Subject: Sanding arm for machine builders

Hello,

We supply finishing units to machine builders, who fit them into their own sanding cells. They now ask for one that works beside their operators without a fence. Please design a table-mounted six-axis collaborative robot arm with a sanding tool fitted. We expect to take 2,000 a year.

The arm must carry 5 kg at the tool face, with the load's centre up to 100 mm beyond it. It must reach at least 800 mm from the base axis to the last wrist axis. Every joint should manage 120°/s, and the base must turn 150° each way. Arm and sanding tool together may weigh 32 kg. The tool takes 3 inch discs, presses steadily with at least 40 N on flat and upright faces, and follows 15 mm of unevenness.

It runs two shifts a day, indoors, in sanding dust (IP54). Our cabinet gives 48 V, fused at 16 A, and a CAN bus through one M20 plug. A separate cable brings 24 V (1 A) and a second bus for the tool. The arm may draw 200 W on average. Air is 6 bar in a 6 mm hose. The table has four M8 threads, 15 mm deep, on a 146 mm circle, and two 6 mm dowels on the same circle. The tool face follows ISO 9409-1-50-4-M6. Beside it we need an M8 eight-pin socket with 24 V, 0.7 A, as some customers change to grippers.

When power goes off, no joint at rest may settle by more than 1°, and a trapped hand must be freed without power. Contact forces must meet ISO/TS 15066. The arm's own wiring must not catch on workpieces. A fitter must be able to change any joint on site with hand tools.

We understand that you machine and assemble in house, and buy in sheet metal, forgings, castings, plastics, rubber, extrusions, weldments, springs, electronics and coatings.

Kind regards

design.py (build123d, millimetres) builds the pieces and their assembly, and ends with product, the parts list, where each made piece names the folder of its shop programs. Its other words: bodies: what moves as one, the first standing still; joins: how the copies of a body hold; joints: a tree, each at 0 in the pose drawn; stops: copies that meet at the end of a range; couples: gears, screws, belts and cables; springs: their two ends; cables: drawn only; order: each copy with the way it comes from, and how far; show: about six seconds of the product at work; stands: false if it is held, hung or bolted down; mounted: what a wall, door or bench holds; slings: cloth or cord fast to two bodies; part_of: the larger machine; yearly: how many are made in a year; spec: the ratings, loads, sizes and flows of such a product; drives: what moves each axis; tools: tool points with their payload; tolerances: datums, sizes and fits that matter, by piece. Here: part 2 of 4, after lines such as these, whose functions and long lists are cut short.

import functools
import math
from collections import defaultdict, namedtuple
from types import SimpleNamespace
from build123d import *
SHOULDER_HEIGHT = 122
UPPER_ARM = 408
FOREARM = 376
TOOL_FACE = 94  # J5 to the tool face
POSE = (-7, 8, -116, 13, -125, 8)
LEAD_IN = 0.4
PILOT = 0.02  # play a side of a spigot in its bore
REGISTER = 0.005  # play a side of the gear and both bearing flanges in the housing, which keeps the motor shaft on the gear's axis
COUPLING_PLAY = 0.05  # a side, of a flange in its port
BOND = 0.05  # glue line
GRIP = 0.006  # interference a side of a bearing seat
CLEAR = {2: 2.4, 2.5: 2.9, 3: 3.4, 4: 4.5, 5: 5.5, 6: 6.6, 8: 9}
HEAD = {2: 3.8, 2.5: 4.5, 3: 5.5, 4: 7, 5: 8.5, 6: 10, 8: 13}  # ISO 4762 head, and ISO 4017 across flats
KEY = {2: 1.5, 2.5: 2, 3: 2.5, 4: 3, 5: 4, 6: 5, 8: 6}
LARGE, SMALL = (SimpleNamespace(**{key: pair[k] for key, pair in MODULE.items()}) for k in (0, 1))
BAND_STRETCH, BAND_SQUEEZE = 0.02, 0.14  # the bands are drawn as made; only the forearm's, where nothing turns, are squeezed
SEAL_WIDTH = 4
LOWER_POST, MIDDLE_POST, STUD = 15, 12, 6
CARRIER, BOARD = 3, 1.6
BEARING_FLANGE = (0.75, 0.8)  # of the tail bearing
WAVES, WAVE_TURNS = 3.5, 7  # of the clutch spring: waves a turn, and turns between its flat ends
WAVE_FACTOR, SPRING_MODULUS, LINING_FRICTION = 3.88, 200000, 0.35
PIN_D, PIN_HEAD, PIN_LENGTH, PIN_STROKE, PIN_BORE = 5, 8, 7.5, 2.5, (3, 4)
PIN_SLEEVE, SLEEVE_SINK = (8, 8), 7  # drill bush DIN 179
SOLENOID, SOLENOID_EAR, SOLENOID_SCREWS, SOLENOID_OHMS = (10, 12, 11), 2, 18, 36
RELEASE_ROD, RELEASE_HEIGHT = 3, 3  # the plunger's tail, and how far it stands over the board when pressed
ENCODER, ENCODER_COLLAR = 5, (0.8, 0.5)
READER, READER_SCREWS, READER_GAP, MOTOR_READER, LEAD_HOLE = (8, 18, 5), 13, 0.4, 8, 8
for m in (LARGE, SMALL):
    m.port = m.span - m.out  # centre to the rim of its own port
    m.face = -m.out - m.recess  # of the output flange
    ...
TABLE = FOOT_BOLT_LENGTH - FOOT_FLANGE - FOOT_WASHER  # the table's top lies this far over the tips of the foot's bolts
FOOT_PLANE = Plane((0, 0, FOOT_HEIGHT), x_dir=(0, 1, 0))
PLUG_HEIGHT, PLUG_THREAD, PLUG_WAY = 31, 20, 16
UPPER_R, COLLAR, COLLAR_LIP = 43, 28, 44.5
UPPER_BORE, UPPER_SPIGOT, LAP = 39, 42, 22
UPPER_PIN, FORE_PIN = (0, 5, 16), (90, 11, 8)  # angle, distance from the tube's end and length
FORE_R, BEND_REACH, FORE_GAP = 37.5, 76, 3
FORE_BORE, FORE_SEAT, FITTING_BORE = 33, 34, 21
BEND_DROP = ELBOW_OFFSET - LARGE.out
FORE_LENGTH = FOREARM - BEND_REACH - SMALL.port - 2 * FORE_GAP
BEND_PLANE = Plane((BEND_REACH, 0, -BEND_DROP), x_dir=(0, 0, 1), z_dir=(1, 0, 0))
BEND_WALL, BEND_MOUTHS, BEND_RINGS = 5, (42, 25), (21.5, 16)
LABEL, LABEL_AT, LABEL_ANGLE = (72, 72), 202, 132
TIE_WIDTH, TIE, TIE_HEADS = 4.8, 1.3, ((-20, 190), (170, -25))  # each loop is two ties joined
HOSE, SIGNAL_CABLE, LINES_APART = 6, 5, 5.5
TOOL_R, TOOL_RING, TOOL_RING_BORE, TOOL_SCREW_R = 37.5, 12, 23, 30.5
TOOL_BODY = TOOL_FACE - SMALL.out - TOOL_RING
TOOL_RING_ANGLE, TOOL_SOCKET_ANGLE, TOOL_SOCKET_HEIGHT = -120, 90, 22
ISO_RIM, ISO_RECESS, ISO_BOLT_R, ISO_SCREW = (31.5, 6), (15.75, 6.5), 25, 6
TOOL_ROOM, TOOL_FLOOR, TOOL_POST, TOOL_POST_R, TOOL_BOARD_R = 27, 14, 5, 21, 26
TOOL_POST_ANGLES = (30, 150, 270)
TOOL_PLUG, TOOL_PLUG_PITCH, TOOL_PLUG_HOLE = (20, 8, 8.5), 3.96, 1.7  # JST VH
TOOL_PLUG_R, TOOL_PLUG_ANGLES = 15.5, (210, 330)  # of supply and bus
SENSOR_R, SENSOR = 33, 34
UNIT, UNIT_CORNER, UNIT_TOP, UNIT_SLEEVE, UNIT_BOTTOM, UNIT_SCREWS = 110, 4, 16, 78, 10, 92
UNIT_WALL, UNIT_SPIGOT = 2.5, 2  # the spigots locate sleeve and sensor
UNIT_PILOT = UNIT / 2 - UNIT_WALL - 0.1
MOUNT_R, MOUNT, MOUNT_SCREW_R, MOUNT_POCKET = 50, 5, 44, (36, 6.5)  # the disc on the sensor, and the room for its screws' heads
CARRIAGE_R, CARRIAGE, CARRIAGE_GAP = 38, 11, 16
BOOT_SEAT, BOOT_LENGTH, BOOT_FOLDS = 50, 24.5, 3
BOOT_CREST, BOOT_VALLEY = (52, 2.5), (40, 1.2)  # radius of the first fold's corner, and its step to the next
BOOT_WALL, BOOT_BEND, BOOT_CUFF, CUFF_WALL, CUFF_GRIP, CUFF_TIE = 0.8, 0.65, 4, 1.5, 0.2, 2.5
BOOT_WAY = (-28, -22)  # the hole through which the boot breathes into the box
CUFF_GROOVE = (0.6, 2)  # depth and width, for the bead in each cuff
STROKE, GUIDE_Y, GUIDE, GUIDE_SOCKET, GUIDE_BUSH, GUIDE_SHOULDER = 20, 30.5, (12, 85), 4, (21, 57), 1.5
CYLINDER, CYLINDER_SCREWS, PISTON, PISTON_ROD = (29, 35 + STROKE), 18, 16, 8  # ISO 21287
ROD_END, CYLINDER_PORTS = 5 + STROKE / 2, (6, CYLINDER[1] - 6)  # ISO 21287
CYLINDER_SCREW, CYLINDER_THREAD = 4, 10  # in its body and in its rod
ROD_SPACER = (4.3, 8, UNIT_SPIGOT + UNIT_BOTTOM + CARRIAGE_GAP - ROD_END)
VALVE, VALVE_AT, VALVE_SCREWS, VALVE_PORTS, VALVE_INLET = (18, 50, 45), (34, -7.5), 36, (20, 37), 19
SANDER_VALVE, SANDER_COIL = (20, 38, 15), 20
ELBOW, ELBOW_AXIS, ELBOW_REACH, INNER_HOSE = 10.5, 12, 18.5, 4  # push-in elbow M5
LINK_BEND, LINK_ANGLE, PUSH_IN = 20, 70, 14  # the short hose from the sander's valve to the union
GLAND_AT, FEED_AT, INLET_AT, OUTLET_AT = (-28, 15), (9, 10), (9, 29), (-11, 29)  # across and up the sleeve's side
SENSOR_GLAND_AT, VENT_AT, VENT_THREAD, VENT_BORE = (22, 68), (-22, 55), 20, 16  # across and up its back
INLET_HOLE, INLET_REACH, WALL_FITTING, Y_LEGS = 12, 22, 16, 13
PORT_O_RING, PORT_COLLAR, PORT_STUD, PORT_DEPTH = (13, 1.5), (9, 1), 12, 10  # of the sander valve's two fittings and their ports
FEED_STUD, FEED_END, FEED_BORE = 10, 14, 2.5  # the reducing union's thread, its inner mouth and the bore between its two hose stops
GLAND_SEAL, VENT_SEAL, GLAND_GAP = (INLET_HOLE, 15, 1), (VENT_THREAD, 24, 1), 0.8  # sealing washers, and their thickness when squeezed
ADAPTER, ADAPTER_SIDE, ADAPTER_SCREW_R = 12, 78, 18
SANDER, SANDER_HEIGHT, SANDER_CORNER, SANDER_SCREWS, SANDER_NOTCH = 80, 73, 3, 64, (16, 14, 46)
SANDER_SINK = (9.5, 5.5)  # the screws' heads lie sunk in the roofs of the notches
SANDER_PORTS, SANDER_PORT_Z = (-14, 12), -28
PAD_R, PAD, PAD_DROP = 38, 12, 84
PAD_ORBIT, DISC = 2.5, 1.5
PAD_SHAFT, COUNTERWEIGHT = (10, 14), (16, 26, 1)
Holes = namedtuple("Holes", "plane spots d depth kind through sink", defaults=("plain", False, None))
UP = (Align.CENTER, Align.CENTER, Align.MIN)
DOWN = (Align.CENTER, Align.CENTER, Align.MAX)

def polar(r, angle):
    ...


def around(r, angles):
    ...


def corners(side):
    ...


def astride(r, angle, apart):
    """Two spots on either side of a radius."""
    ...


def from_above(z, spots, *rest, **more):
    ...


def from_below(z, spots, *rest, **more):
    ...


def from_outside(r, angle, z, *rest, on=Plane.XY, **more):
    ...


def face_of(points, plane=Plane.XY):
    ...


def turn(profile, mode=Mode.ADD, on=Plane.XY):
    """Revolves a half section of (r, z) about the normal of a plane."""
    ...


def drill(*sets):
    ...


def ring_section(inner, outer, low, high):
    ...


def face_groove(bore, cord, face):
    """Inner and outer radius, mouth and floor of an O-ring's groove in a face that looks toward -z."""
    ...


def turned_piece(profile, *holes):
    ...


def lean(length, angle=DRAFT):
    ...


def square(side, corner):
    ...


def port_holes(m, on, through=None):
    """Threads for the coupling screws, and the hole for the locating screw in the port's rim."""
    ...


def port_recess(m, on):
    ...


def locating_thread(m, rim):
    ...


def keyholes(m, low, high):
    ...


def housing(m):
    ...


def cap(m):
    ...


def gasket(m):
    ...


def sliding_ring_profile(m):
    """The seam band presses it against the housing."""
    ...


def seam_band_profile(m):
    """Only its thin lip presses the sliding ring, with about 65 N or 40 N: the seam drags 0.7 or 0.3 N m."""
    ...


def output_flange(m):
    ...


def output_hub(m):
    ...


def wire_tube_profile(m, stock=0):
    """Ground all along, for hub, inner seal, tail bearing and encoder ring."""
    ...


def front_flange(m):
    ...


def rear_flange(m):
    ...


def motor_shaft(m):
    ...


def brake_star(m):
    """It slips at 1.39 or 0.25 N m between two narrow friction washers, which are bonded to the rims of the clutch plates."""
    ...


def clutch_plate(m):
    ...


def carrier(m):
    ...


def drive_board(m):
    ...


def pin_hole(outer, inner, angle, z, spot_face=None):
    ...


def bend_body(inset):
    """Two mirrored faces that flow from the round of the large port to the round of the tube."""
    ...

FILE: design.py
def bend_room(past):
    """The hollow between the two screw rings, and its mouths, which run on past the ports."""
    with BuildPart() as room:
        add(bend_body(BEND_WALL))
        split(bisect_by=Plane.XY.offset(-BEND_RINGS[0]), keep=Keep.BOTTOM)
        split(bisect_by=BEND_PLANE.offset(-BEND_RINGS[1]), keep=Keep.BOTTOM)
        for on, r, ring in zip((Plane.XY, BEND_PLANE), BEND_MOUTHS, BEND_RINGS):
            turn([(0, -ring - 2), (r, -ring - 2), (r, past), (0, past + lean(r, 3))], on=on)
    return room.part


BEND_HOLES = [*port_holes(LARGE, Plane.XY), *port_holes(SMALL, BEND_PLANE)]


def make_elbow_bend():
    with BuildPart() as piece:
        add(bend_body(0))
        add(bend_room(1), mode=Mode.SUBTRACT)
        port_recess(LARGE, Plane.XY)
        port_recess(SMALL, BEND_PLANE)
        drill(*BEND_HOLES)
    return piece.part


FITTING_PROFILE = [(FITTING_BORE, -SMALL.recess, 1), (SMALL.flange_r - COUPLING_PLAY, -SMALL.recess, LEAD_IN), (SMALL.flange_r - COUPLING_PLAY, 0), (SMALL.gap_r, 0), (SMALL.gap_r, SMALL.gap),
                   (FORE_SEAT - BOND, SMALL.gap), (FORE_SEAT - BOND, FORE_GAP + LAP, LEAD_IN), (FORE_SEAT - 4, FORE_GAP + LAP, LEAD_IN), (FORE_SEAT - 4, SMALL.gap + 5, -2),
                   (FITTING_BORE, SMALL.gap + 5, 1)]
FITTING_HOLES = [locating_thread(SMALL, 0), pin_hole(FORE_SEAT, FORE_SEAT - 4, FORE_PIN[0], FORE_GAP + FORE_PIN[1])]
FORE_PROFILE = [(FORE_SEAT, 0, LEAD_IN), (FORE_R, 0, LEAD_IN), (FORE_R, FORE_LENGTH, LEAD_IN), (FORE_SEAT, FORE_LENGTH, LEAD_IN), (FORE_SEAT, FORE_LENGTH - LAP),
                (FORE_BORE, FORE_LENGTH - LAP), (FORE_BORE, LAP), (FORE_SEAT, LAP)]
FORE_HOLES = [pin_hole(FORE_R, FORE_SEAT, FORE_PIN[0], z) for z in (FORE_PIN[1], FORE_LENGTH - FORE_PIN[1])]
NARROW_BAND_PROFILE = ring_section(round(FORE_SEAT * (1 - BAND_STRETCH), 1), FORE_R, 0, round(FORE_GAP / (1 - BAND_SQUEEZE), 1))


def make_forearm_fitting():
    with BuildPart() as piece:
        turn(FITTING_PROFILE)
        keyholes(SMALL, -SMALL.recess, 0)
        drill(*FITTING_HOLES)
    return piece.part


def make_forearm_tube():
    return turned_piece(FORE_PROFILE, *FORE_HOLES)


def make_narrow_band():
    return turned_piece(NARROW_BAND_PROFILE)


# ---- Tool end

TOOL_SCREW_SPOTS = around(TOOL_SCREW_R, range(15, 360, 30))
ISO_SPOTS = around(ISO_BOLT_R, range(45, 360, 90))
TOOL_PLUG_PINS = [astride(TOOL_PLUG_R + side * TOOL_PLUG_PITCH / 2, TOOL_PLUG_ANGLES[0], TOOL_PLUG[0])[0] for side in (1, -1)]
TOOL_RING_PROFILE = [(TOOL_RING_BORE, -TOOL_RING - 1.5, LEAD_IN), (TOOL_ROOM - PILOT, -TOOL_RING - 1.5, LEAD_IN), (TOOL_ROOM - PILOT, -TOOL_RING), (TOOL_R, -TOOL_RING, 0.3), (TOOL_R, 0, LEAD_IN),
                     (SMALL.flange_r, 0, LEAD_IN), (SMALL.flange_r, -SMALL.recess), (TOOL_RING_BORE, -SMALL.recess, LEAD_IN)]
TOOL_RING_HOLES = [from_above(-SMALL.recess, TOOL_SCREW_SPOTS, CLEAR[2.5], TOOL_RING - SMALL.recess, through=True, sink=(6, 0)), *port_holes(SMALL, Plane.XY, TOOL_RING - SMALL.recess)]
TOOL_BODY_PROFILE = [(ISO_RECESS[0], 0, LEAD_IN), (ISO_RIM[0], 0, LEAD_IN), ISO_RIM, (TOOL_R, ISO_RIM[1], 1), (TOOL_R, TOOL_BODY, 0.3), (TOOL_ROOM, TOOL_BODY, LEAD_IN),
                     (TOOL_ROOM, TOOL_FLOOR), (0, TOOL_FLOOR), (0, ISO_RECESS[1]), ISO_RECESS]
TOOL_BODY_HOLES = [from_below(0, ISO_SPOTS, ISO_SCREW, 9.5, "tap"), from_below(0, [(0, ISO_BOLT_R)], ISO_SCREW, 7, "ream"),
                   from_above(TOOL_BODY, TOOL_SCREW_SPOTS, 2.5, 6.2, "tap"), from_above(TOOL_FLOOR, around(TOOL_POST_R, TOOL_POST_ANGLES), 3, STUD + 1, "tap"),
                   from_outside(TOOL_R, TOOL_SOCKET_ANGLE, TOOL_SOCKET_HEIGHT, 8, TOOL_R - TOOL_ROOM + 1, "tap", True, (11, 0.8))]


def make_tool_ring():
    return turned_piece(TOOL_RING_PROFILE, *TOOL_RING_HOLES)


def make_tool_body():
    return turned_piece(TOOL_BODY_PROFILE, *TOOL_BODY_HOLES)


def make_tool_board():
    return turned_piece(ring_section(0, TOOL_BOARD_R, 0, BOARD), from_above(BOARD, around(TOOL_POST_R, TOOL_POST_ANGLES), 3.2, BOARD, through=True),
                        from_above(BOARD, TOOL_PLUG_PINS, TOOL_PLUG_HOLE, BOARD, through=True))


# ---- Force unit; each plate's upper face lies on z = 0

SENSOR_SPOTS = around(ISO_BOLT_R, range(0, 360, 90))
MOUNT_SPOTS = around(MOUNT_SCREW_R, range(45, 360, 90))
GUIDE_SPOTS = around(GUIDE_Y, (90, 270))
VALVE_SPOTS = [(VALVE_AT[0], VALVE_AT[1] + side * VALVE_SCREWS / 2) for side in (-1, 1)]
ADAPTER_SPOTS = around(ADAPTER_SCREW_R, range(45, 360, 90))
SEAT_END, GROOVE_LAND = -UNIT_BOTTOM - BOOT_CUFF, (BOOT_CUFF - CUFF_GROOVE[1]) / 2
SEAT_GROOVE, CARRIAGE_GROOVE = ((end + GROOVE_LAND, end + BOOT_CUFF - GROOVE_LAND) for end in (SEAT_END, CARRIAGE_GAP - BOOT_LENGTH))
MOUNT_PROFILE = [(0, -MOUNT), (MOUNT_R - COUPLING_PLAY, -MOUNT, LEAD_IN), (MOUNT_R - COUPLING_PLAY, 0, LEAD_IN), (ISO_RECESS[0] - PILOT, 0), (ISO_RECESS[0] - PILOT, UNIT_SPIGOT, LEAD_IN), (0, UNIT_SPIGOT)]
MOUNT_HOLES = [from_above(0, SENSOR_SPOTS, CLEAR[6], MOUNT, through=True), from_above(0, MOUNT_SPOTS, CLEAR[4], MOUNT, through=True, sink=(9.4, 0))]
UNIT_TOP_HOLES = [from_above(-MOUNT, MOUNT_SPOTS, 4, 8.5, "tap"), from_below(-UNIT_TOP, corners(UNIT_SCREWS), 4, 8.5, "tap")]
UNIT_BOTTOM_HOLES = [from_below(-UNIT_BOTTOM, corners(UNIT_SCREWS), CLEAR[4], UNIT_BOTTOM, through=True, sink=(7.5, 5)),
                     from_below(SEAT_END, VALVE_SPOTS + corners(CYLINDER_SCREWS), CLEAR[4], UNIT_SPIGOT - SEAT_END, through=True, sink=(7.5, 7)),
                     from_below(SEAT_END, [(0, 0)], ROD_SPACER[1] + 4, UNIT_SPIGOT - SEAT_END, through=True),
                     from_above(UNIT_SPIGOT, GUIDE_SPOTS, GUIDE_BUSH[0], UNIT_SPIGOT - SEAT_END - GUIDE_SHOULDER, "bore"),
                     from_below(SEAT_END, [BOOT_WAY, *GUIDE_SPOTS], GUIDE[0] + 4, UNIT_SPIGOT - SEAT_END, through=True)]
SLEEVE_SIDE, SLEEVE_BACK = Plane((-UNIT / 2, 0, 0), x_dir=(0, 0, 1), z_dir=(-1, 0, 0)), Plane((0, UNIT / 2, 0), x_dir=(0, 0, 1), z_dir=(0, 1, 0))
SLEEVE_HOLES = [Holes(wall, [spot[::-1] for spot in spots], thread + 0.25, UNIT_WALL, through=True) for wall, spots, thread in (
    (SLEEVE_SIDE, (GLAND_AT, FEED_AT, INLET_AT, OUTLET_AT), INLET_HOLE), (SLEEVE_BACK, [SENSOR_GLAND_AT], INLET_HOLE), (SLEEVE_BACK, [VENT_AT], VENT_THREAD))]
CARRIAGE_PROFILE = [(0, -CARRIAGE), (CARRIAGE_R, -CARRIAGE, LEAD_IN), (CARRIAGE_R, 0, LEAD_IN), (0, 0)]
CARRIAGE_HOLES = [from_above(0, GUIDE_SPOTS, GUIDE[0], GUIDE_SOCKET, "bore"), from_below(-CARRIAGE, GUIDE_SPOTS, CLEAR[5], CARRIAGE - GUIDE_SOCKET, through=True, sink=(11.6, 0)),
                  from_below(-CARRIAGE, [(0, 0)], CLEAR[CYLINDER_SCREW], CARRIAGE, through=True, sink=(8, 6.5)), from_below(-CARRIAGE, ADAPTER_SPOTS, 5, CARRIAGE, "tap", True)]
ADAPTER_HOLES = [from_below(-ADAPTER, ADAPTER_SPOTS, CLEAR[5], ADAPTER, through=True, sink=(9.5, 5.5)), from_below(-ADAPTER, corners(SANDER_SCREWS), 5, ADAPTER, "tap", True)]


def make_mounting_disc():
    """It stays on the sensor. The closed force unit hangs on it by four screws that are reached from above."""
    return turned_piece(MOUNT_PROFILE, *MOUNT_HOLES)


def make_unit_top_plate():
    pocket, floor, end = MOUNT_POCKET[0], -MOUNT - MOUNT_POCKET[1], -UNIT_TOP - UNIT_SPIGOT
    with BuildPart() as piece:
        extrude(face_of(square(UNIT, UNIT_CORNER)), UNIT_TOP, dir=(0, 0, -1))
        turn([(0, end), (UNIT_PILOT, end, LEAD_IN), (UNIT_PILOT, -UNIT_TOP), (0, -UNIT_TOP)])
        turn([(0, floor), (pocket, floor), (pocket, -MOUNT), (MOUNT_R, -MOUNT), (MOUNT_R, -LEAD_IN), (MOUNT_R + LEAD_IN, 0), (0, 0)], Mode.SUBTRACT)
        drill(*UNIT_TOP_HOLES)
    return piece.part


def sleeve_room():
    """The inside of the extrusion, round a screw channel in each corner."""
    wall, boss = UNIT / 2 - UNIT_WALL, UNIT_SCREWS / 2 - 5
    quarter = [(wall, boss, -1.5), (boss, boss, -5), (boss, wall, -1.5)]
    return [(x * c - y * s, x * s + y * c, r) for c, s in ((1, 0), (0, 1), (-1, 0), (0, -1)) for x, y, r in quarter]


def make_unit_sleeve():
    with BuildPart() as piece:
        with BuildSketch():
            add(face_of(square(UNIT, UNIT_CORNER)))
            add(face_of(sleeve_room()), mode=Mode.SUBTRACT)
            with Locations(corners(UNIT_SCREWS)):
                Circle(2.5, mode=Mode.SUBTRACT)
        extrude(amount=UNIT_SLEEVE)
        drill(*SLEEVE_HOLES)
    return piece.part


def make_unit_bottom_plate():
    with BuildPart() as piece:
        extrude(face_of(square(UNIT, UNIT_CORNER)), UNIT_BOTTOM, dir=(0, 0, -1))
        turn([(0, 0), (UNIT_PILOT, 0), (UNIT_PILOT, UNIT_SPIGOT, LEAD_IN), (0, UNIT_SPIGOT)])
        turn([(0, SEAT_END), (BOOT_SEAT, SEAT_END, LEAD_IN), (BOOT_SEAT, -UNIT_BOTTOM), (0, -UNIT_BOTTOM)])
        turn(ring_section(BOOT_SEAT - CUFF_GROOVE[0], BOOT_SEAT, *SEAT_GROOVE), Mode.SUBTRACT)
        drill(*UNIT_BOTTOM_HOLES)
    return piece.part


def make_boot():
    """A bellows with 49 of wall between cuffs that stand 29 apart at most: its folds only bend, with about 0.3 N a mm."""
    high, low = -BOOT_CUFF - BOOT_WALL, BOOT_CUFF + BOOT_WALL - BOOT_LENGTH
    radii = [BOOT_SEAT + CUFF_WALL / 2, *[r - k * step for k in range(BOOT_FOLDS) for r, step in (BOOT_VALLEY, BOOT_CREST)], CARRIAGE_R + CUFF_WALL / 2]
    folds = [(r, high + (low - high) * k / (len(radii) - 1)) for k, r in enumerate(radii)]
    with BuildPart() as piece:
        with BuildSketch(Plane.XZ) as wall:
            with BuildLine():
                FilletPolyline((radii[0], high + CUFF_WALL), *folds, (radii[-1], low - CUFF_WALL), radius=BOOT_BEND)
                offset(amount=BOOT_WALL / 2)
            make_face()
        revolve(wall.sketch, Axis.Z)
        for seat, end in ((BOOT_SEAT, -BOOT_CUFF), (CARRIAGE_R, -BOOT_LENGTH)):
            r, bead, below, above = seat - CUFF_GRIP, seat - CUFF_GRIP - CUFF_GROOVE[0], end + GROOVE_LAND, end + BOOT_CUFF - GROOVE_LAND
            turn([*ring_section(r, r + CUFF_WALL, end, end + BOOT_CUFF), (r, above), (bead, above - LEAD_IN), (bead, below + LEAD_IN), (r, below)])
    return piece.part


def make_carriage():
    with BuildPart() as piece:
        turn(CARRIAGE_PROFILE)
        turn(ring_section(CARRIAGE_R - CUFF_GROOVE[0], CARRIAGE_R, *CARRIAGE_GROOVE), Mode.SUBTRACT)
        drill(*CARRIAGE_HOLES)
    return piece.part


def make_sander_adapter():
    with BuildPart() as piece:
        extrude(face_of(square(ADAPTER_SIDE, SANDER_CORNER)), ADAPTER, dir=(0, 0, -1))
        drill(*ADAPTER_HOLES)
    return piece.part


# ---- The pieces of a joint module, in both sizes

def make_large_housing():
    return housing(LARGE)


def make_small_housing():
    return housing(SMALL)


def make_large_cap():
    return cap(LARGE)


def make_small_cap():
    return cap(SMALL)


def make_large_cap_gasket():
    return gasket(LARGE)


def make_small_cap_gasket():
    return gasket(SMALL)


def make_large_sliding_ring():
    return turned_piece(sliding_ring_profile(LARGE))


def make_small_sliding_ring():
    return turned_piece(sliding_ring_profile(SMALL))


def make_large_seam_band():
    return turned_piece(seam_band_profile(LARGE))


def make_small_seam_band():
    return turned_piece(seam_band_profile(SMALL))


def make_large_output_flange():
    return output_flange(LARGE)


def make_small_output_flange():
    return output_flange(SMALL)


def make_large_hub():
    return output_hub(LARGE)


def make_small_hub():
    return output_hub(SMALL)


def make_large_wire_tube():
    return turned_piece(wire_tube_profile(LARGE))


def make_small_wire_tube():
    return turned_piece(wire_tube_profile(SMALL))


def make_large_front_flange():
    return front_flange(LARGE)


def make_small_front_flange():
    return front_flange(SMALL)


def make_large_rear_flange():
    return rear_flange(LARGE)


def make_small_rear_flange():
    return rear_flange(SMALL)


def make_large_motor_shaft():
    return motor_shaft(LARGE)


def make_small_motor_shaft():
    return motor_shaft(SMALL)


def make_large_brake_star():
    return brake_star(LARGE)


def make_small_brake_star():
    return brake_star(SMALL)


def make_large_clutch_plate():
    return clutch_plate(LARGE)


def make_small_clutch_plate():
    return clutch_plate(SMALL)


def make_large_carrier():
    return carrier(LARGE)


def make_small_carrier():
    return carrier(SMALL)


def make_large_drive_board():
    return drive_board(LARGE)


def make_small_drive_board():
    return drive_board(SMALL)


# ---- Standard parts

def socket_cut(d, top, depth, small=False):
    with BuildSketch(Plane.XY.offset(top)) as key:
        RegularPolygon((KEY[d] - 0.5 * small) / 2, 6, major_radius=False)
    extrude(key.sketch, -depth, mode=Mode.SUBTRACT)


def hexagon(flats, low, high):
    with BuildSketch(Plane.XY.offset(low)) as shape:
        RegularPolygon(flats / 2, 6, major_radius=False, rotation=30)
    extrude(shape.sketch, high - low)


def make_socket_screw(d, length):
    with BuildPart() as piece:
        turn([(0, -length), (d / 2, -length), (d / 2, 0), (HEAD[d] / 2, 0), (HEAD[d] / 2, d, d / 10), (0, d)])
        socket_cut(d, d, d / 2)
    return piece.part


def make_button_screw(d, length):
    with BuildPart() as piece:
        turn([(0, -length), (d / 2, -length), (d / 2, 0), (0.95 * d, 0), (0.95 * d, 0.1 * d), (0.45 * d, 0.55 * d), (0, 0.55 * d)])
        socket_cut(d, 0.55 * d, d / 3, True)
    return piece.part


def make_countersunk_screw(d, length):
    with BuildPart() as piece:
        turn([(0, -length), (d / 2, -length), (d / 2, -0.62 * d), (1.12 * d, 0), (0, 0)])
        socket_cut(d, 0, d / 2, True)
    return piece.part


def make_hexagon_screw(m):
    """A coupling screw. Its hard, captive washer bridges the slot: the M4's 4750 N press the flange with 190 MPa."""
    outer, thickness = m.coupling_washer
    with BuildPart() as piece:
        Cylinder(m.screw / 2, m.coupling_screw - thickness, align=DOWN)
        Cylinder(outer / 2, thickness, align=UP)
        hexagon(HEAD[m.screw], thickness, thickness + 0.8 * m.screw - 0.4)
    return piece.part


def make_post(length):
    with BuildPart() as piece:
        hexagon(HEAD[3], 0, length)
        Cylinder(1.5, STUD, align=DOWN)
        with Locations((0, 0, length)):
            Cylinder(1.5, min(length - 1, STUD + 1), align=DOWN, mode=Mode.SUBTRACT)
    return piece.part


def make_ring(bore, outer, width):
    return turned_piece(ring_section(bore / 2, outer / 2, 0, width))


def make_o_ring(bore, cord):
    with BuildPart() as piece:
        Torus((bore + cord) / 2, cord / 2)
    return piece.part


def ball_track(r, width):
    return [(r, 0), (r, width / 2 - 1), (r - width / 10, width / 2), (r, width / 2 + 1), (r, width)]


def make_inner_ring(bore, outer, width):
    return turned_piece([(bore / 2, width), (bore / 2, 0), *ball_track(bore / 2 + 0.16 * (outer - bore), width)])


def make_outer_ring(bore, outer, width):
    """With the balls and shields."""
    return turned_piece([(outer / 2, width, 0.3), (outer / 2, 0, 0.3), *ball_track(bore / 2 + 0.16 * (outer - bore) + 0.03, width)])


def make_flanged_outer_ring(bore, outer, width):
    with BuildPart() as piece:
        add(make_outer_ring(bore, outer, width))
        turn(ring_section(outer / 2 - LEAD_IN, outer / 2 + BEARING_FLANGE[0], width - BEARING_FLANGE[1], width))
    return piece.part


def make_flanged_bush(bore, outer, length):
    return turned_piece([(bore / 2, -length), (outer / 2, -length, 0.3), (outer / 2, 0), (outer / 2 + 1, 0), (outer / 2 + 1, 0.6), (bore / 2, 0.6, 0.3)])


def make_socket(depth, width, height):
    """A board's socket with its keyed plug in place."""
    with BuildPart() as piece:
        Box(depth, width, height, align=UP)
        with Locations((depth / 2, 0, height)):
            Box(1, width / 3, height / 2, align=DOWN, mode=Mode.SUBTRACT)
    return piece.part


# ---- Bought units of the joints

def make_gear_ring(m):
    """Outer ring of the crossed roller bearing, with the hat-shaped flexspline."""
    race, low, cup, brim = m.output_r + 2.2, m.gear_end - m.gear_ring, m.output_bore - 0.3, m.gear_end - 0.7
    mid = low + m.gear_ring / 2 - 1
    return turned_piece([(race, low), (m.gear_r - REGISTER, low, LEAD_IN), (m.gear_r - REGISTER, m.gear_end, LEAD_IN), (race, m.gear_end), (race, brim), (cup - 0.6, brim), (cup - 0.6, m.back + 3),
                         (cup, m.back + 3), (cup, brim - 0.6), (race, brim - 0.6), (race, mid + 2), (race + 2, mid), (race, mid - 2)],
                        from_below(low, around(m.gear_screw_r, m.gear_angles), CLEAR[m.screw], m.gear_ring, through=True))


def make_gear_output(m):
    """Circular spline on the inner ring of the crossed roller bearing."""
    race, low = m.output_r + 2.15, m.gear_end - m.gear_ring
    mid = low + m.gear_ring / 2 - 1
    with BuildPart() as piece:
        turn([(m.output_bore, m.back, LEAD_IN), (m.output_r, m.back, LEAD_IN), (m.output_r, low), (race, low), (race, mid - 2), (race + 2, mid), (race, mid + 2),
              (race, m.gear_end - 2.5), (m.output_bore, m.gear_end - 2.5)])
        turn(ring_section(*face_groove(*m.output_o_ring, m.back)), Mode.SUBTRACT)
        drill(from_below(m.back, around(m.output_screw_r, m.gear_angles), m.screw, 7.5, through=True))
    return piece.part


def make_wave_generator(m):
    cam, low, seat = m.output_bore - 1.1, m.back + 3, m.front_bearing[0] / 2 + PILOT
    return turned_piece([(m.inner_seal_r, low, LEAD_IN), (cam, low), (cam, low + m.gear_length / 3), (seat + 2.5, low + m.gear_length / 3), (seat + 2.5, m.shaft_end + 2), (seat, m.shaft_end + 2),
                         (seat, m.shaft_end), (m.shaft_bore, m.shaft_end), (m.shaft_bore, m.cam_seat), (m.inner_seal_r, m.cam_seat)],
                        from_below(m.cam_seat, around(m.cam_screw_r, range(45, 360, 90)), CLEAR[m.cam_thread], m.shaft_end - m.cam_seat, through=True))


def make_stator(m):
    (low, high), inner, outer = m.stack, m.stator_bore + 1.3, m.stator_r - m.stator_rim
    with BuildPart() as piece:
        turn([(m.stator_bore, low), (inner, low), (inner, low - m.winding, 1), (outer, low - m.winding, 1), (outer, low), (m.stator_r, low), (m.stator_r, high), (outer, high),
              (outer, high + m.winding, 1), (inner, high + m.winding, 1), (inner, high), (m.stator_bore, high)])
        with Locations((0, 0, low)), PolarLocations(m.stator_bore, 18, 10):
            Box(2.4, 1.2, high - low, align=UP, mode=Mode.SUBTRACT)  # slot mouths
    return piece.part


def make_rotor(m):
    with BuildPart() as piece:
        turn(ring_section(m.rotor_bore, m.stator_bore - 0.6, m.stack[0] - 2, m.stack[1] + 2))
        with PolarLocations(m.stator_bore - 0.6, 20, 9):
            Box(4, 0.5, 4 * m.r, mode=Mode.SUBTRACT)  # between the magnets
    return piece.part


def make_shaft_seal(lip, r):
    return turned_piece([(r + 0.04, 0), (r + 0.04, SEAL_WIDTH), (lip + 1, SEAL_WIDTH), (lip, 1.2), (lip, 0.6), (lip + 1, 0.6), (lip + 1.8, 3), (r - 1, 3), (r - 1, 0)])


def make_encoder_ring(m, shaft):
    """Its unbroken rim is the track. It is bonded on, with its collar against circlip or bearing."""
    bore, collar, low = shaft + PILOT / 2, shaft + ENCODER_COLLAR[0], ENCODER_COLLAR[1]
    return turned_piece([(bore, 0, 0.3), (collar, 0), (collar, low), (m.encoder_r, low), (m.encoder_r, ENCODER), (bore, ENCODER)])


def make_reader(hole, height):
    with BuildPart() as piece:
        Box(*READER[:2], height, align=UP)
        drill(from_above(height, astride(0, 0, READER_SCREWS), hole, height, through=True))
    return piece.part


def clutch_force(m):
    """Newtons of the wave spring as fitted."""
    bore, outer = m.clutch_spring
    width, mean = (outer - bore) / 2, (outer + bore) / 2
    rate = SPRING_MODULUS * width * m.clutch_strip ** 3 * WAVES ** 4 * outer / bore / (WAVE_FACTOR * mean ** 3 * WAVE_TURNS)
    return rate * (m.clutch_free - m.clutch_fitted)


def make_clutch_spring(m):
    """Crest to crest, with flat ends. Squeezed by 4.8 it gives 105 N at 950 MPa, or 30 N at 1010 MPa; 0.35 of scatter in the stack changes that by 7 %."""
    (bore, outer), height, strip = m.clutch_spring, m.clutch_fitted + 0.2, m.clutch_strip
    pitch, half = (height - 2 * strip) / WAVE_TURNS, 0.45 * bore * math.sin(math.pi / WAVES)
    with BuildPart() as piece:
        turn(ring_section(bore / 2, outer / 2, 0, height))
        with BuildSketch(Plane.YZ) as opening:
            Polygon((half, 0), (0, pitch - strip), (-half, 0), (0, strip - pitch))
        gap = extrude(opening.sketch, outer, mode=Mode.PRIVATE)
        with Locations([Rot(0, 0, 360 * k / WAVES) * Pos(0, 0, strip + pitch * k / WAVES) for k in range(-1, math.ceil(WAVES * WAVE_TURNS) + 2)]):
            add(gap, mode=Mode.SUBTRACT)
        for low in (0, height - strip):
            turn(ring_section(bore / 2, outer / 2, low, low + strip))
    return piece.part


def make_circlip(groove, thickness, lug):
    with BuildPart() as piece:
        with BuildSketch():
            Circle(groove / 2 + 0.55 * lug)
            Rectangle(groove / 2 + lug, 3 * lug, align=(Align.MIN, Align.CENTER))
            Circle(groove / 2 + lug, mode=Mode.INTERSECT)
            Circle(groove / 2, mode=Mode.SUBTRACT)
            Rectangle(groove, 0.9 * lug, align=(Align.MIN, Align.CENTER), mode=Mode.SUBTRACT)
            with Locations(astride(groove / 2 + 0.3 * lug, 0, 1.9 * lug)):
                Circle(lug / 4, mode=Mode.SUBTRACT)
        extrude(amount=thickness)
    return piece.part


def make_brake_sleeve():
    bore, r, length = PIN_D / 2 + PILOT / 2, PIN_SLEEVE[0] / 2 + 2 * GRIP, PIN_SLEEVE[1]
    return turned_piece([(bore, 0), (r, 0, LEAD_IN), (r, length), (bore, length, LEAD_IN)])


def make_solenoid_case():
    with BuildPart() as piece:
        Box(*SOLENOID, align=UP)
        Box(6, SOLENOID_SCREWS + 5, SOLENOID_EAR, align=UP)
        turn([(0, 0), (1.1, 0), (1.1, 1.5), (2.6, 1.5), (2.6, 7.5 + PIN_STROKE), (0, 7.5 + PIN_STROKE)], Mode.SUBTRACT)
        turn(ring_section(0, RELEASE_ROD / 2 + 0.1, 7.5, SOLENOID[2]), Mode.SUBTRACT)
        drill(from_above(SOLENOID_EAR, astride(0, 0, SOLENOID_SCREWS), CLEAR[2], SOLENOID_EAR, through=True))
    return piece.part


def make_solenoid_plunger():
    """With the cap off, a finger on its tail frees the brake without power."""
    tip, tail = PIN_SLEEVE[1] - SLEEVE_SINK - LOWER_POST - CARRIER, MIDDLE_POST + BOARD + RELEASE_HEIGHT
    return turned_piece([(0, tip), (0.97, tip), (0.97, 1.5), (2.5, 1.5), (2.5, 7.5), (RELEASE_ROD / 2, 7.5), (RELEASE_ROD / 2, tail, LEAD_IN), (0, tail)])


def make_terminal(m):
    depth, width, height = m.terminal
    with BuildPart() as piece:
        Box(depth, width, height, align=UP)
        chamfer(piece.edges().filter_by(Axis.Y).group_by(Axis.Z)[-1], 1)
        drill(from_above(height, astride(0, 0, m.terminal_pitch), 0.7 * m.terminal_pitch, 1.5, through=True))
    return piece.part


def make_base_socket():
    with BuildPart() as piece:
        turn([(0, -8), (PLUG_THREAD / 2, -8), (PLUG_THREAD / 2, 14), (0, 14)])
        hexagon(24, 0, 3)
    return piece.part


def make_base_plug():
    with BuildPart() as piece:
        turn([(PLUG_THREAD / 2, 4), (14, 4, 1), (14, 18, 1), (11, 18), (11, 52), (9, 60), (0, 60), (0, 14), (PLUG_THREAD / 2, 14)])
        hexagon(23, 42, 52)
        with Locations((0, 0, 11)), PolarLocations(15, 12, 15):
            Cylinder(1.8, 14, mode=Mode.SUBTRACT)
    return piece.part


def make_tool_socket():
    """With its knurled dust cap."""
    with BuildPart() as piece:
        turn([(0, -9), (4, -9), (4, 0), (5.3, 0), (5.3, 11, 0.8), (0, 11)])
        with Locations((0, 0, 4)), PolarLocations(5.5, 18):
            Cylinder(0.6, 7, align=UP, mode=Mode.SUBTRACT)
    return piece.part

# ---- Bought units of the sanding kit

def make_force_sensor():
    return turned_piece([(ISO_RECESS[0], -SENSOR), (SENSOR_R, -SENSOR, 0.5), (SENSOR_R, -20.5), (SENSOR_R - 0.5, -20), (SENSOR_R, -19.5), (SENSOR_R, 0, 0.5), (ISO_RECESS[0] - PILOT, 0),
                         (ISO_RECESS[0] - PILOT, 3, LEAD_IN), (0, 3), (0, 3 - SENSOR), (ISO_RECESS[0], 3 - SENSOR)],
                        from_below(-SENSOR, ISO_SPOTS, CLEAR[6], SENSOR, through=True, sink=(11, SENSOR - 8)), from_below(-SENSOR, SENSOR_SPOTS, 6, 10),
                        from_above(0, [(0, ISO_BOLT_R)], ISO_SCREW + 0.05, 6))


LINK_END = Pos(-LINK_BEND, 0, 0) * Rot(0, LINK_ANGLE, 0) * Pos(LINK_BEND, 0, 0)
CYLINDER_MOUTHS = [Pos(-CYLINDER[0] / 2, 0, z) * Rot(0, -90, 0) * Rot(0, 0, -90) for z in CYLINDER_PORTS]
VALVE_MOUTHS = [*[Pos(0, -VALVE[1] / 2, z) * Rot(90, 0, 180) for z in VALVE_PORTS], Pos(0, VALVE_INLET, VALVE[2]) * Rot(0, 0, 90)]
SANDER_VALVE_PORTS = astride(0, 0, INLET_AT[0] - OUTLET_AT[0])


def air_ports(mouths):
    return [Holes(Plane(mouth), [(0, 0)], 5, 6, through=True) for mouth in mouths]


def port_groove(face):
    """The O-ring's room round a port's thread. The air presses the ring against its outer wall."""
    bore, cord = PORT_O_RING
    return INLET_HOLE / 2, bore / 2 + cord, *face_groove(bore, cord, face)[2:]


def port_stud():
    """Thread and collar of a fitting that seats on the sleeve, metal to metal, round its O-ring."""
    (thread, groove, face, floor), (collar, top) = port_groove(-GLAND_GAP), PORT_COLLAR
    return [(0, -PORT_STUD), (thread, -PORT_STUD), (thread, floor), (groove, floor), (groove, face), (collar, face), (collar, top), (5.5, top)]


def make_cylinder_body():
    side, length = CYLINDER
    with BuildPart() as piece:
        extrude(face_of(square(side, -4)), length, dir=(0, 0, 1))
        turn([(0, 0), (PISTON_ROD / 2 + 0.05, 0), (PISTON_ROD / 2 + 0.05, 10), (PISTON / 2, 10), (PISTON / 2, 20 + STROKE), (0, 20 + STROKE)], Mode.SUBTRACT)
        drill(from_below(0, corners(CYLINDER_SCREWS), CYLINDER_SCREW, CYLINDER_THREAD), *air_ports(CYLINDER_MOUTHS))
    return piece.part


def make_cylinder_piston():
    low = 10 + STROKE / 2
    return turned_piece([(0, -ROD_END), (PISTON_ROD / 2, -ROD_END, LEAD_IN), (PISTON_ROD / 2, low), (PISTON / 2 - 0.05, low), (PISTON / 2 - 0.05, low + 10), (0, low + 10)],
                        from_below(-ROD_END, [(0, 0)], CYLINDER_SCREW, CYLINDER_THREAD))


def make_valve():
    with BuildPart() as piece:
        Box(*VALVE, align=UP)
        drill(from_below(0, astride(0, 0, VALVE_SCREWS), 4, 10), *air_ports(VALVE_MOUTHS))
    return piece.part


def make_sander_valve():
    """Both ports lie in the face that its two fittings draw against the sleeve. Each has an O-ring on either side of that wall."""
    with BuildPart() as piece:
        Box(*SANDER_VALVE, align=DOWN)
        with Locations(Pos(0, SANDER_VALVE[1] / 2, -SANDER_VALVE[2] / 2) * Rot(-90, 0, 0)):
            Box(SANDER_VALVE[0] - 2, SANDER_VALVE[2] - 1, SANDER_COIL, align=UP)
        _, groove, _, depth = port_groove(0)
        drill(from_above(0, SANDER_VALVE_PORTS, INLET_HOLE, PORT_DEPTH, sink=(2 * groove, depth)))
    return piece.part


def make_air_elbow():
    with BuildPart() as piece:
        turn([(0, -4), (2.5, -4), (2.5, 4), (ELBOW / 2, 4), (ELBOW / 2, ELBOW_AXIS + ELBOW / 2), (0, ELBOW_AXIS + ELBOW / 2)])
        hexagon(8, 0, 4)
        with Locations(Pos(0, 0, ELBOW_AXIS) * Rot(0, 90, 0)):
            Cylinder(ELBOW / 2 - 0.25, ELBOW_REACH, align=UP)
            Cylinder(INNER_HOSE / 2, ELBOW_REACH, align=UP, mode=Mode.SUBTRACT)
        turn(ring_section(0, 1.25, -4, ELBOW_AXIS + 1), Mode.SUBTRACT)
    return piece.part


def make_vent():
    """Boot and carriage pump 70 l/min at the stroke's full speed, which costs about 1 N at the pad."""
    with BuildPart() as piece:
        turn([(0, -8), (VENT_THREAD / 2, -8), (VENT_THREAD / 2, 0), (11, 0), (11, 20, -2), (0, 20)])
        hexagon(VENT_SEAL[1], 0, 5)
        turn(ring_section(0, VENT_BORE / 2, -8, 18), Mode.SUBTRACT)
    return piece.part


def make_link_hose():
    """From the outlet of the sander's valve down into the union."""
    with BuildPart() as piece:
        with BuildSketch() as section:
            Circle(HOSE / 2 + 0.02)
            Circle(HOSE / 2 - 1, mode=Mode.SUBTRACT)
        extrude(section.sketch, PUSH_IN)
        revolve(section.sketch, Axis((-LINK_BEND, 0, 0), (0, 1, 0)), LINK_ANGLE)
        extrude(LINK_END * section.sketch, -PUSH_IN)
    return piece.part


def make_guide_shaft():
    """The greatest push, 70 N, drags the pad with 35 N. That is 2.1 N m at each socket, which its screw keeps shut to 8.7, and 105 N on each row of balls."""
    r = GUIDE[0] / 2 - PILOT / 2
    return turned_piece([(0, 0), (r, 0, LEAD_IN), (r, GUIDE[1], 0.8), (0, GUIDE[1])], from_below(0, [(0, 0)], 5, 12))


def make_cable_gland(bore=SIGNAL_CABLE, length=24):
    with BuildPart() as piece:
        turn([(0, -8), (INLET_HOLE / 2, -8), (INLET_HOLE / 2, 0), (6.5, 0), (6.5, length, -2.5), (0, length)])
        hexagon(15, 0, 4)
        hexagon(15, 8, length - 6)
        Cylinder(bore / 2, 4 * length, mode=Mode.SUBTRACT)
    return piece.part


def make_air_inlet():
    """A bulkhead elbow, whose stem is plugged into the Y-piece."""
    with BuildPart() as piece:
        turn([*port_stud(), (5.5, INLET_REACH + 6, -3), (0, INLET_REACH + 6)])
        hexagon(15, PORT_COLLAR[1], 5)
        with Locations(Pos(0, 0, INLET_REACH) * Rot(0, 90, 0)):
            Cylinder(4.5, 10, align=UP)
            Cylinder(HOSE / 2 + 0.02, 10 + PUSH_IN, align=UP)
            Cylinder(2, 10 + PUSH_IN, align=UP, mode=Mode.SUBTRACT)
        turn(ring_section(0, 2.5, -PORT_STUD, INLET_REACH + 2.5), Mode.SUBTRACT)
    return piece.part


def push_in_collar(z):
    """The outside of a push-in socket's release collar, up to its mouth."""
    return [(5.5, z - 3.5), (4.2, z - 3.5), (4.2, z - 1.8), (6.2, z - 1.8), (6.2, z, LEAD_IN)]


def make_wall_fitting():
    with BuildPart() as piece:
        turn([*port_stud(), *push_in_collar(WALL_FITTING), (0, WALL_FITTING)])
        hexagon(15, PORT_COLLAR[1], 5)
        turn(ring_section(0, 2.5, -PORT_STUD, WALL_FITTING), Mode.SUBTRACT)
        turn(ring_section(0, HOSE / 2, WALL_FITTING - PUSH_IN, WALL_FITTING), Mode.SUBTRACT)
    return piece.part


def make_feed_union():
    """A reducing bulkhead union with a collet, a seal and a hose stop at each end: for hose 6 outside, and for the force valve's hose 4 inside."""
    collar = [(4.5, -FEED_END, LEAD_IN), (4.5, 1.8 - FEED_END), (3.2, 1.8 - FEED_END), (3.2, -FEED_STUD)]
    with BuildPart() as piece:
        turn([(0, -FEED_END), *collar, (INLET_HOLE / 2, -FEED_STUD), (INLET_HOLE / 2, 0), (5.5, 0), *push_in_collar(WALL_FITTING), (0, WALL_FITTING)])
        hexagon(15, 0, 4)
        turn(ring_section(0, FEED_BORE / 2, -FEED_END, WALL_FITTING), Mode.SUBTRACT)
        turn(ring_section(0, HOSE / 2, WALL_FITTING - PUSH_IN, WALL_FITTING), Mode.SUBTRACT)
        turn(ring_section(0, INNER_HOSE / 2, -FEED_END, PUSH_IN - FEED_END), Mode.SUBTRACT)
    return piece.part


def make_lock_nut(thread, flats):
    with BuildPart() as piece:
        hexagon(flats, 0, 3)
        Cylinder(thread / 2, 10, mode=Mode.SUBTRACT)
    return piece.part


def make_y_piece():
    legs = [Plane.XY, *[Plane((side * Y_LEGS / 2, 0, 0), x_dir=(1, 0, 0), z_dir=(0, 0, -1)) for side in (-1, 1)]]
    with BuildPart() as piece:
        with BuildSketch():
            SlotOverall(2 * Y_LEGS, Y_LEGS)
        extrude(amount=3, both=True)
        for leg in legs:
            turn([(0, 0), (6, 0), *push_in_collar(18), (0, 18)], on=leg)
        for leg in legs:
            turn(ring_section(0, HOSE / 2, 0, 18), Mode.SUBTRACT, leg)
        Box(Y_LEGS, 4, 4, mode=Mode.SUBTRACT)
    return piece.part


def make_union():
    return turned_piece([(HOSE / 2, -16), (6.5, -16), (6.5, -14), (4.5, -14), (6, -12), (5, 0), (6, 12), (4.5, 14), (6.5, 14), (6.5, 16), (HOSE / 2, 16)])


def make_port_fitting(length, closed):
    """The sander's push-in inlet, or its sintered silencer."""
    with BuildPart() as piece:
        turn([(0, -6), (5, -6), (5, 0), (5.5, 0), (5.5, length, 1), (0, length)])
        hexagon(14, 0, 6)
        with Locations((0, 0, length - 2 * closed)):
            Cylinder(HOSE / 2, length + 6, align=DOWN, mode=Mode.SUBTRACT)
    return piece.part


def make_sander_body():
    side, start, length = SANDER_NOTCH
    with BuildPart() as piece:
        extrude(face_of(square(SANDER, SANDER_CORNER)), SANDER_HEIGHT, dir=(0, 0, -1))
        with Locations([(*spot, -start) for spot in corners(SANDER)]):
            Box(2 * side, 2 * side, length, align=DOWN, mode=Mode.SUBTRACT)
        extrude(face_of(square(SANDER - 5, SANDER_CORNER), Plane.XY.offset(-SANDER_HEIGHT)), 8, dir=(0, 0, 1), mode=Mode.SUBTRACT)
        turn([(0, -SANDER_HEIGHT), (8, -SANDER_HEIGHT), (8, -44), (22, -44), (22, -16), (0, -16)], Mode.SUBTRACT)
        drill(from_below(-start, corners(SANDER_SCREWS), CLEAR[5], start, through=True, sink=SANDER_SINK),
              Holes(Plane((-SANDER / 2, 0, SANDER_PORT_Z), x_dir=(0, 1, 0), z_dir=(-1, 0, 0)), [(y, 0) for y in SANDER_PORTS], 10, 28, through=True))
    return piece.part


def pad_race(play):
    return [(0, 0), *ball_track(PAD_SHAFT[0] + play, PAD_SHAFT[1]), (0, PAD_SHAFT[1] + play)]


def make_sander_spindle():
    """Rotor and eccentric. The half ring opposite the pad's bearing balances the pad."""
    with BuildPart() as piece:
        turn([(0, 3 - PAD_DROP), (27, 3 - PAD_DROP, 1), (27, 7 - SANDER_HEIGHT), (7.95, 7 - SANDER_HEIGHT), (7.95, -43.9), (20.5, -43.9), (20.5, -16.1), (0, -16.1)])
        turn(pad_race(0.05), Mode.SUBTRACT, Plane((PAD_ORBIT / 2, 0, -PAD_DROP)))
        revolve(face_of(ring_section(*COUNTERWEIGHT[:2], 3 - PAD_DROP - COUNTERWEIGHT[2], 3 - PAD_DROP), Plane.YZ), Axis.Z, 180)
    return piece.part


def make_pad_shaft():
    """It turns freely in the eccentric, so that the pad orbits and only drifts round."""
    return turned_piece(pad_race(0), from_below(0, [(0, 0)], 8, 12))


def make_pad():
    return turned_piece([(0, -PAD), (PAD_R, -PAD), (PAD_R - 3, 0, -1.5), (4, 0), (4, 10), (0, 10)])


def make_label():
    with BuildPart() as piece:
        revolve(face_of(ring_section(UPPER_R, UPPER_R + 0.3, -LABEL[1] / 2, LABEL[1] / 2), Plane.XZ), Axis.Z, math.degrees(LABEL[0] / UPPER_R))
    return piece.part


def tied_spots(r):
    """Where hose and signal cable lie on a tube, under its tie."""
    return polar(r + HOSE / 2 + 0.1, 5), polar(r + SIGNAL_CABLE / 2 + 0.1, -4)


def make_cuff_tie(seat):
    r = seat - CUFF_GRIP + CUFF_WALL - 0.1
    return turned_piece(ring_section(r, r + 1, 0, CUFF_TIE))


def make_line_tie():
    with BuildPart() as piece:
        with BuildSketch(Plane.YZ), Locations((-LINES_APART / 2, 0)):
            SlotCenterToCenter(LINES_APART, HOSE + 1)
            with Locations((0, HOSE / 2 + 1)):
                Rectangle(4, 3)
            SlotCenterToCenter(LINES_APART, SIGNAL_CABLE, mode=Mode.SUBTRACT)
        extrude(amount=1.25, both=True)
    return piece.part


def make_cable_tie(r):
    hump = HOSE + 3
    centre = r + HOSE + 2 - hump
    angle = math.degrees(math.acos((r - hump) / centre))
    with BuildPart() as piece:
        with BuildSketch():
            for more, mode in ((TIE, Mode.ADD), (0, Mode.SUBTRACT)):
                Circle(r + more, mode=mode)
                with Locations((centre, 0)):
                    Circle(hump + more, mode=mode)
                (x, y), (u, v) = polar(r + more, angle), polar(hump + more, angle)
                Polygon((x, -y), (centre + u, -v), (centre + u, v), (x, y), align=None, mode=mode)
        extrude(amount=TIE_WIDTH / 2, both=True)
        with Locations([Rot(0, 0, a) * Pos(r + 3, 0, 0) for a in TIE_HEADS[r == FORE_R]]):
            Box(5, 7, TIE_WIDTH + 3)
    return piece.part


# ---- Where every copy stands

PLACES, BODIES = defaultdict(list), defaultdict(list)
JOINS, JOINTS, STOPS, COUPLES, SPRINGS, DRIVES, CABLES = [], [], [], [], [], [], []
FLIP = Rot(180, 0, 0)


def place(piece, body, *locations):
    """Gives a body more copies of a piece, and returns their names."""
    names = [f"{piece}-{len(PLACES[piece]) + k + 1}" for k in range(len(locations))]
    PLACES[piece] += locations
    BODIES[body] += names
    return names


def one(piece, body, location):
    return place(piece, body, location)[0]


def screws(kind, d, length, body, frame, z, spots, down=False):
    turned = [Rot(0, 0, math.degrees(math.atan2(y, x))) for x, y in spots]
    return place(f"{kind} screw M{d}x{length}", body, *[frame * Pos(x, y, z) * way * (FLIP if down else Pos()) for (x, y), way in zip(spots, turned)])


def radial(r, angle, z):
    return Rot(0, 0, angle) * Pos(r, 0, z) * Rot(0, 90, 0)


def at(frame, x=0, y=0, z=0):
    return [round(v, 4) for v in (frame * Pos(x, y, z)).position]


def way(frame, x=0, y=0, z=1):
    return [round(v, 7) for v in ((frame * Pos(x, y, z)).position - frame.position).normalized()]


def put(names, frame=None, side=1, travel=40, **more):
    step = {"put": [names] if isinstance(names, str) else names}
    return {**step, "from": way(frame, z=side), "travel": travel, **more} if frame else {**step, **more}


def group(name, *steps):
    return {"group": name, "steps": list(steps)}


def hinge(name, on, moves, frame, **more):
    JOINTS.append({"name": name, "type": "hinge", "on": on, "moves": moves, "at": at(frame), "axis": way(frame), **more})


WORLD = Pos(0, 0, TABLE)
FOOT = WORLD * Rot(0, 0, -POSE[0])
J1 = WORLD * Pos(0, 0, SHOULDER_HEIGHT) * Rot(0, 0, 90)
J2 = J1 * LARGE.port_plane.location * Pos(0, 0, LARGE.out) * Rot(0, 0, POSE[1])
J3 = J2 * Pos(UPPER_ARM, 0, 0) * Rot(0, 0, 180)
BEND = J3 * Rot(0, 0, 180 + POSE[2]) * Pos(0, 0, -LARGE.out)
J4 = BEND * Pos(FOREARM, 0, -BEND_DROP) * Rot(0, 180, 0)
J5 = J4 * Rot(0, 0, -POSE[3]) * Pos(0, 0, -SMALL.out) * SMALL.port_plane.location.inverse()
J6 = J5 * Rot(0, 0, POSE[4]) * Pos(0, 0, -SMALL.out) * SMALL.port_plane.location.inverse()
TOOL = J6 * Rot(0, 0, POSE[5]) * Pos(0, 0, -TOOL_FACE)
FRAMES, SIZES = (J1, J2, J3, J4, J5, J6), (LARGE,) * 3 + (SMALL,) * 3
PORTS = [frame * m.port_plane.location for frame, m in zip(FRAMES, SIZES)]
BEND_PORT = BEND * BEND_PLANE.location
TOOL_PORT = TOOL * Pos(0, 0, TOOL_BODY + TOOL_RING) * Rot(0, 0, TOOL_RING_ANGLE)
MATES = (FOOT * FOOT_PLANE.location, PORTS[0], BEND, PORTS[4], PORTS[5], TOOL_PORT)  # the port that each joint's flange enters
LINKS = ("foot", "shoulder", "upper arm", "forearm", "wrist 1", "wrist 2", "tool end")
# Rated is each gear's largest average torque. At 80 % efficiency the motors give it with 1.4 N m (12 A) and 0.17 N m (2.3 A), and the peak with 19 A and 5.7 A.
RATINGS = {LARGE.name: dict(rated=133, peak=207, speed=150), SMALL.name: dict(rated=13.5, peak=34, speed=180)}
foot = one("Foot", "foot", FOOT)
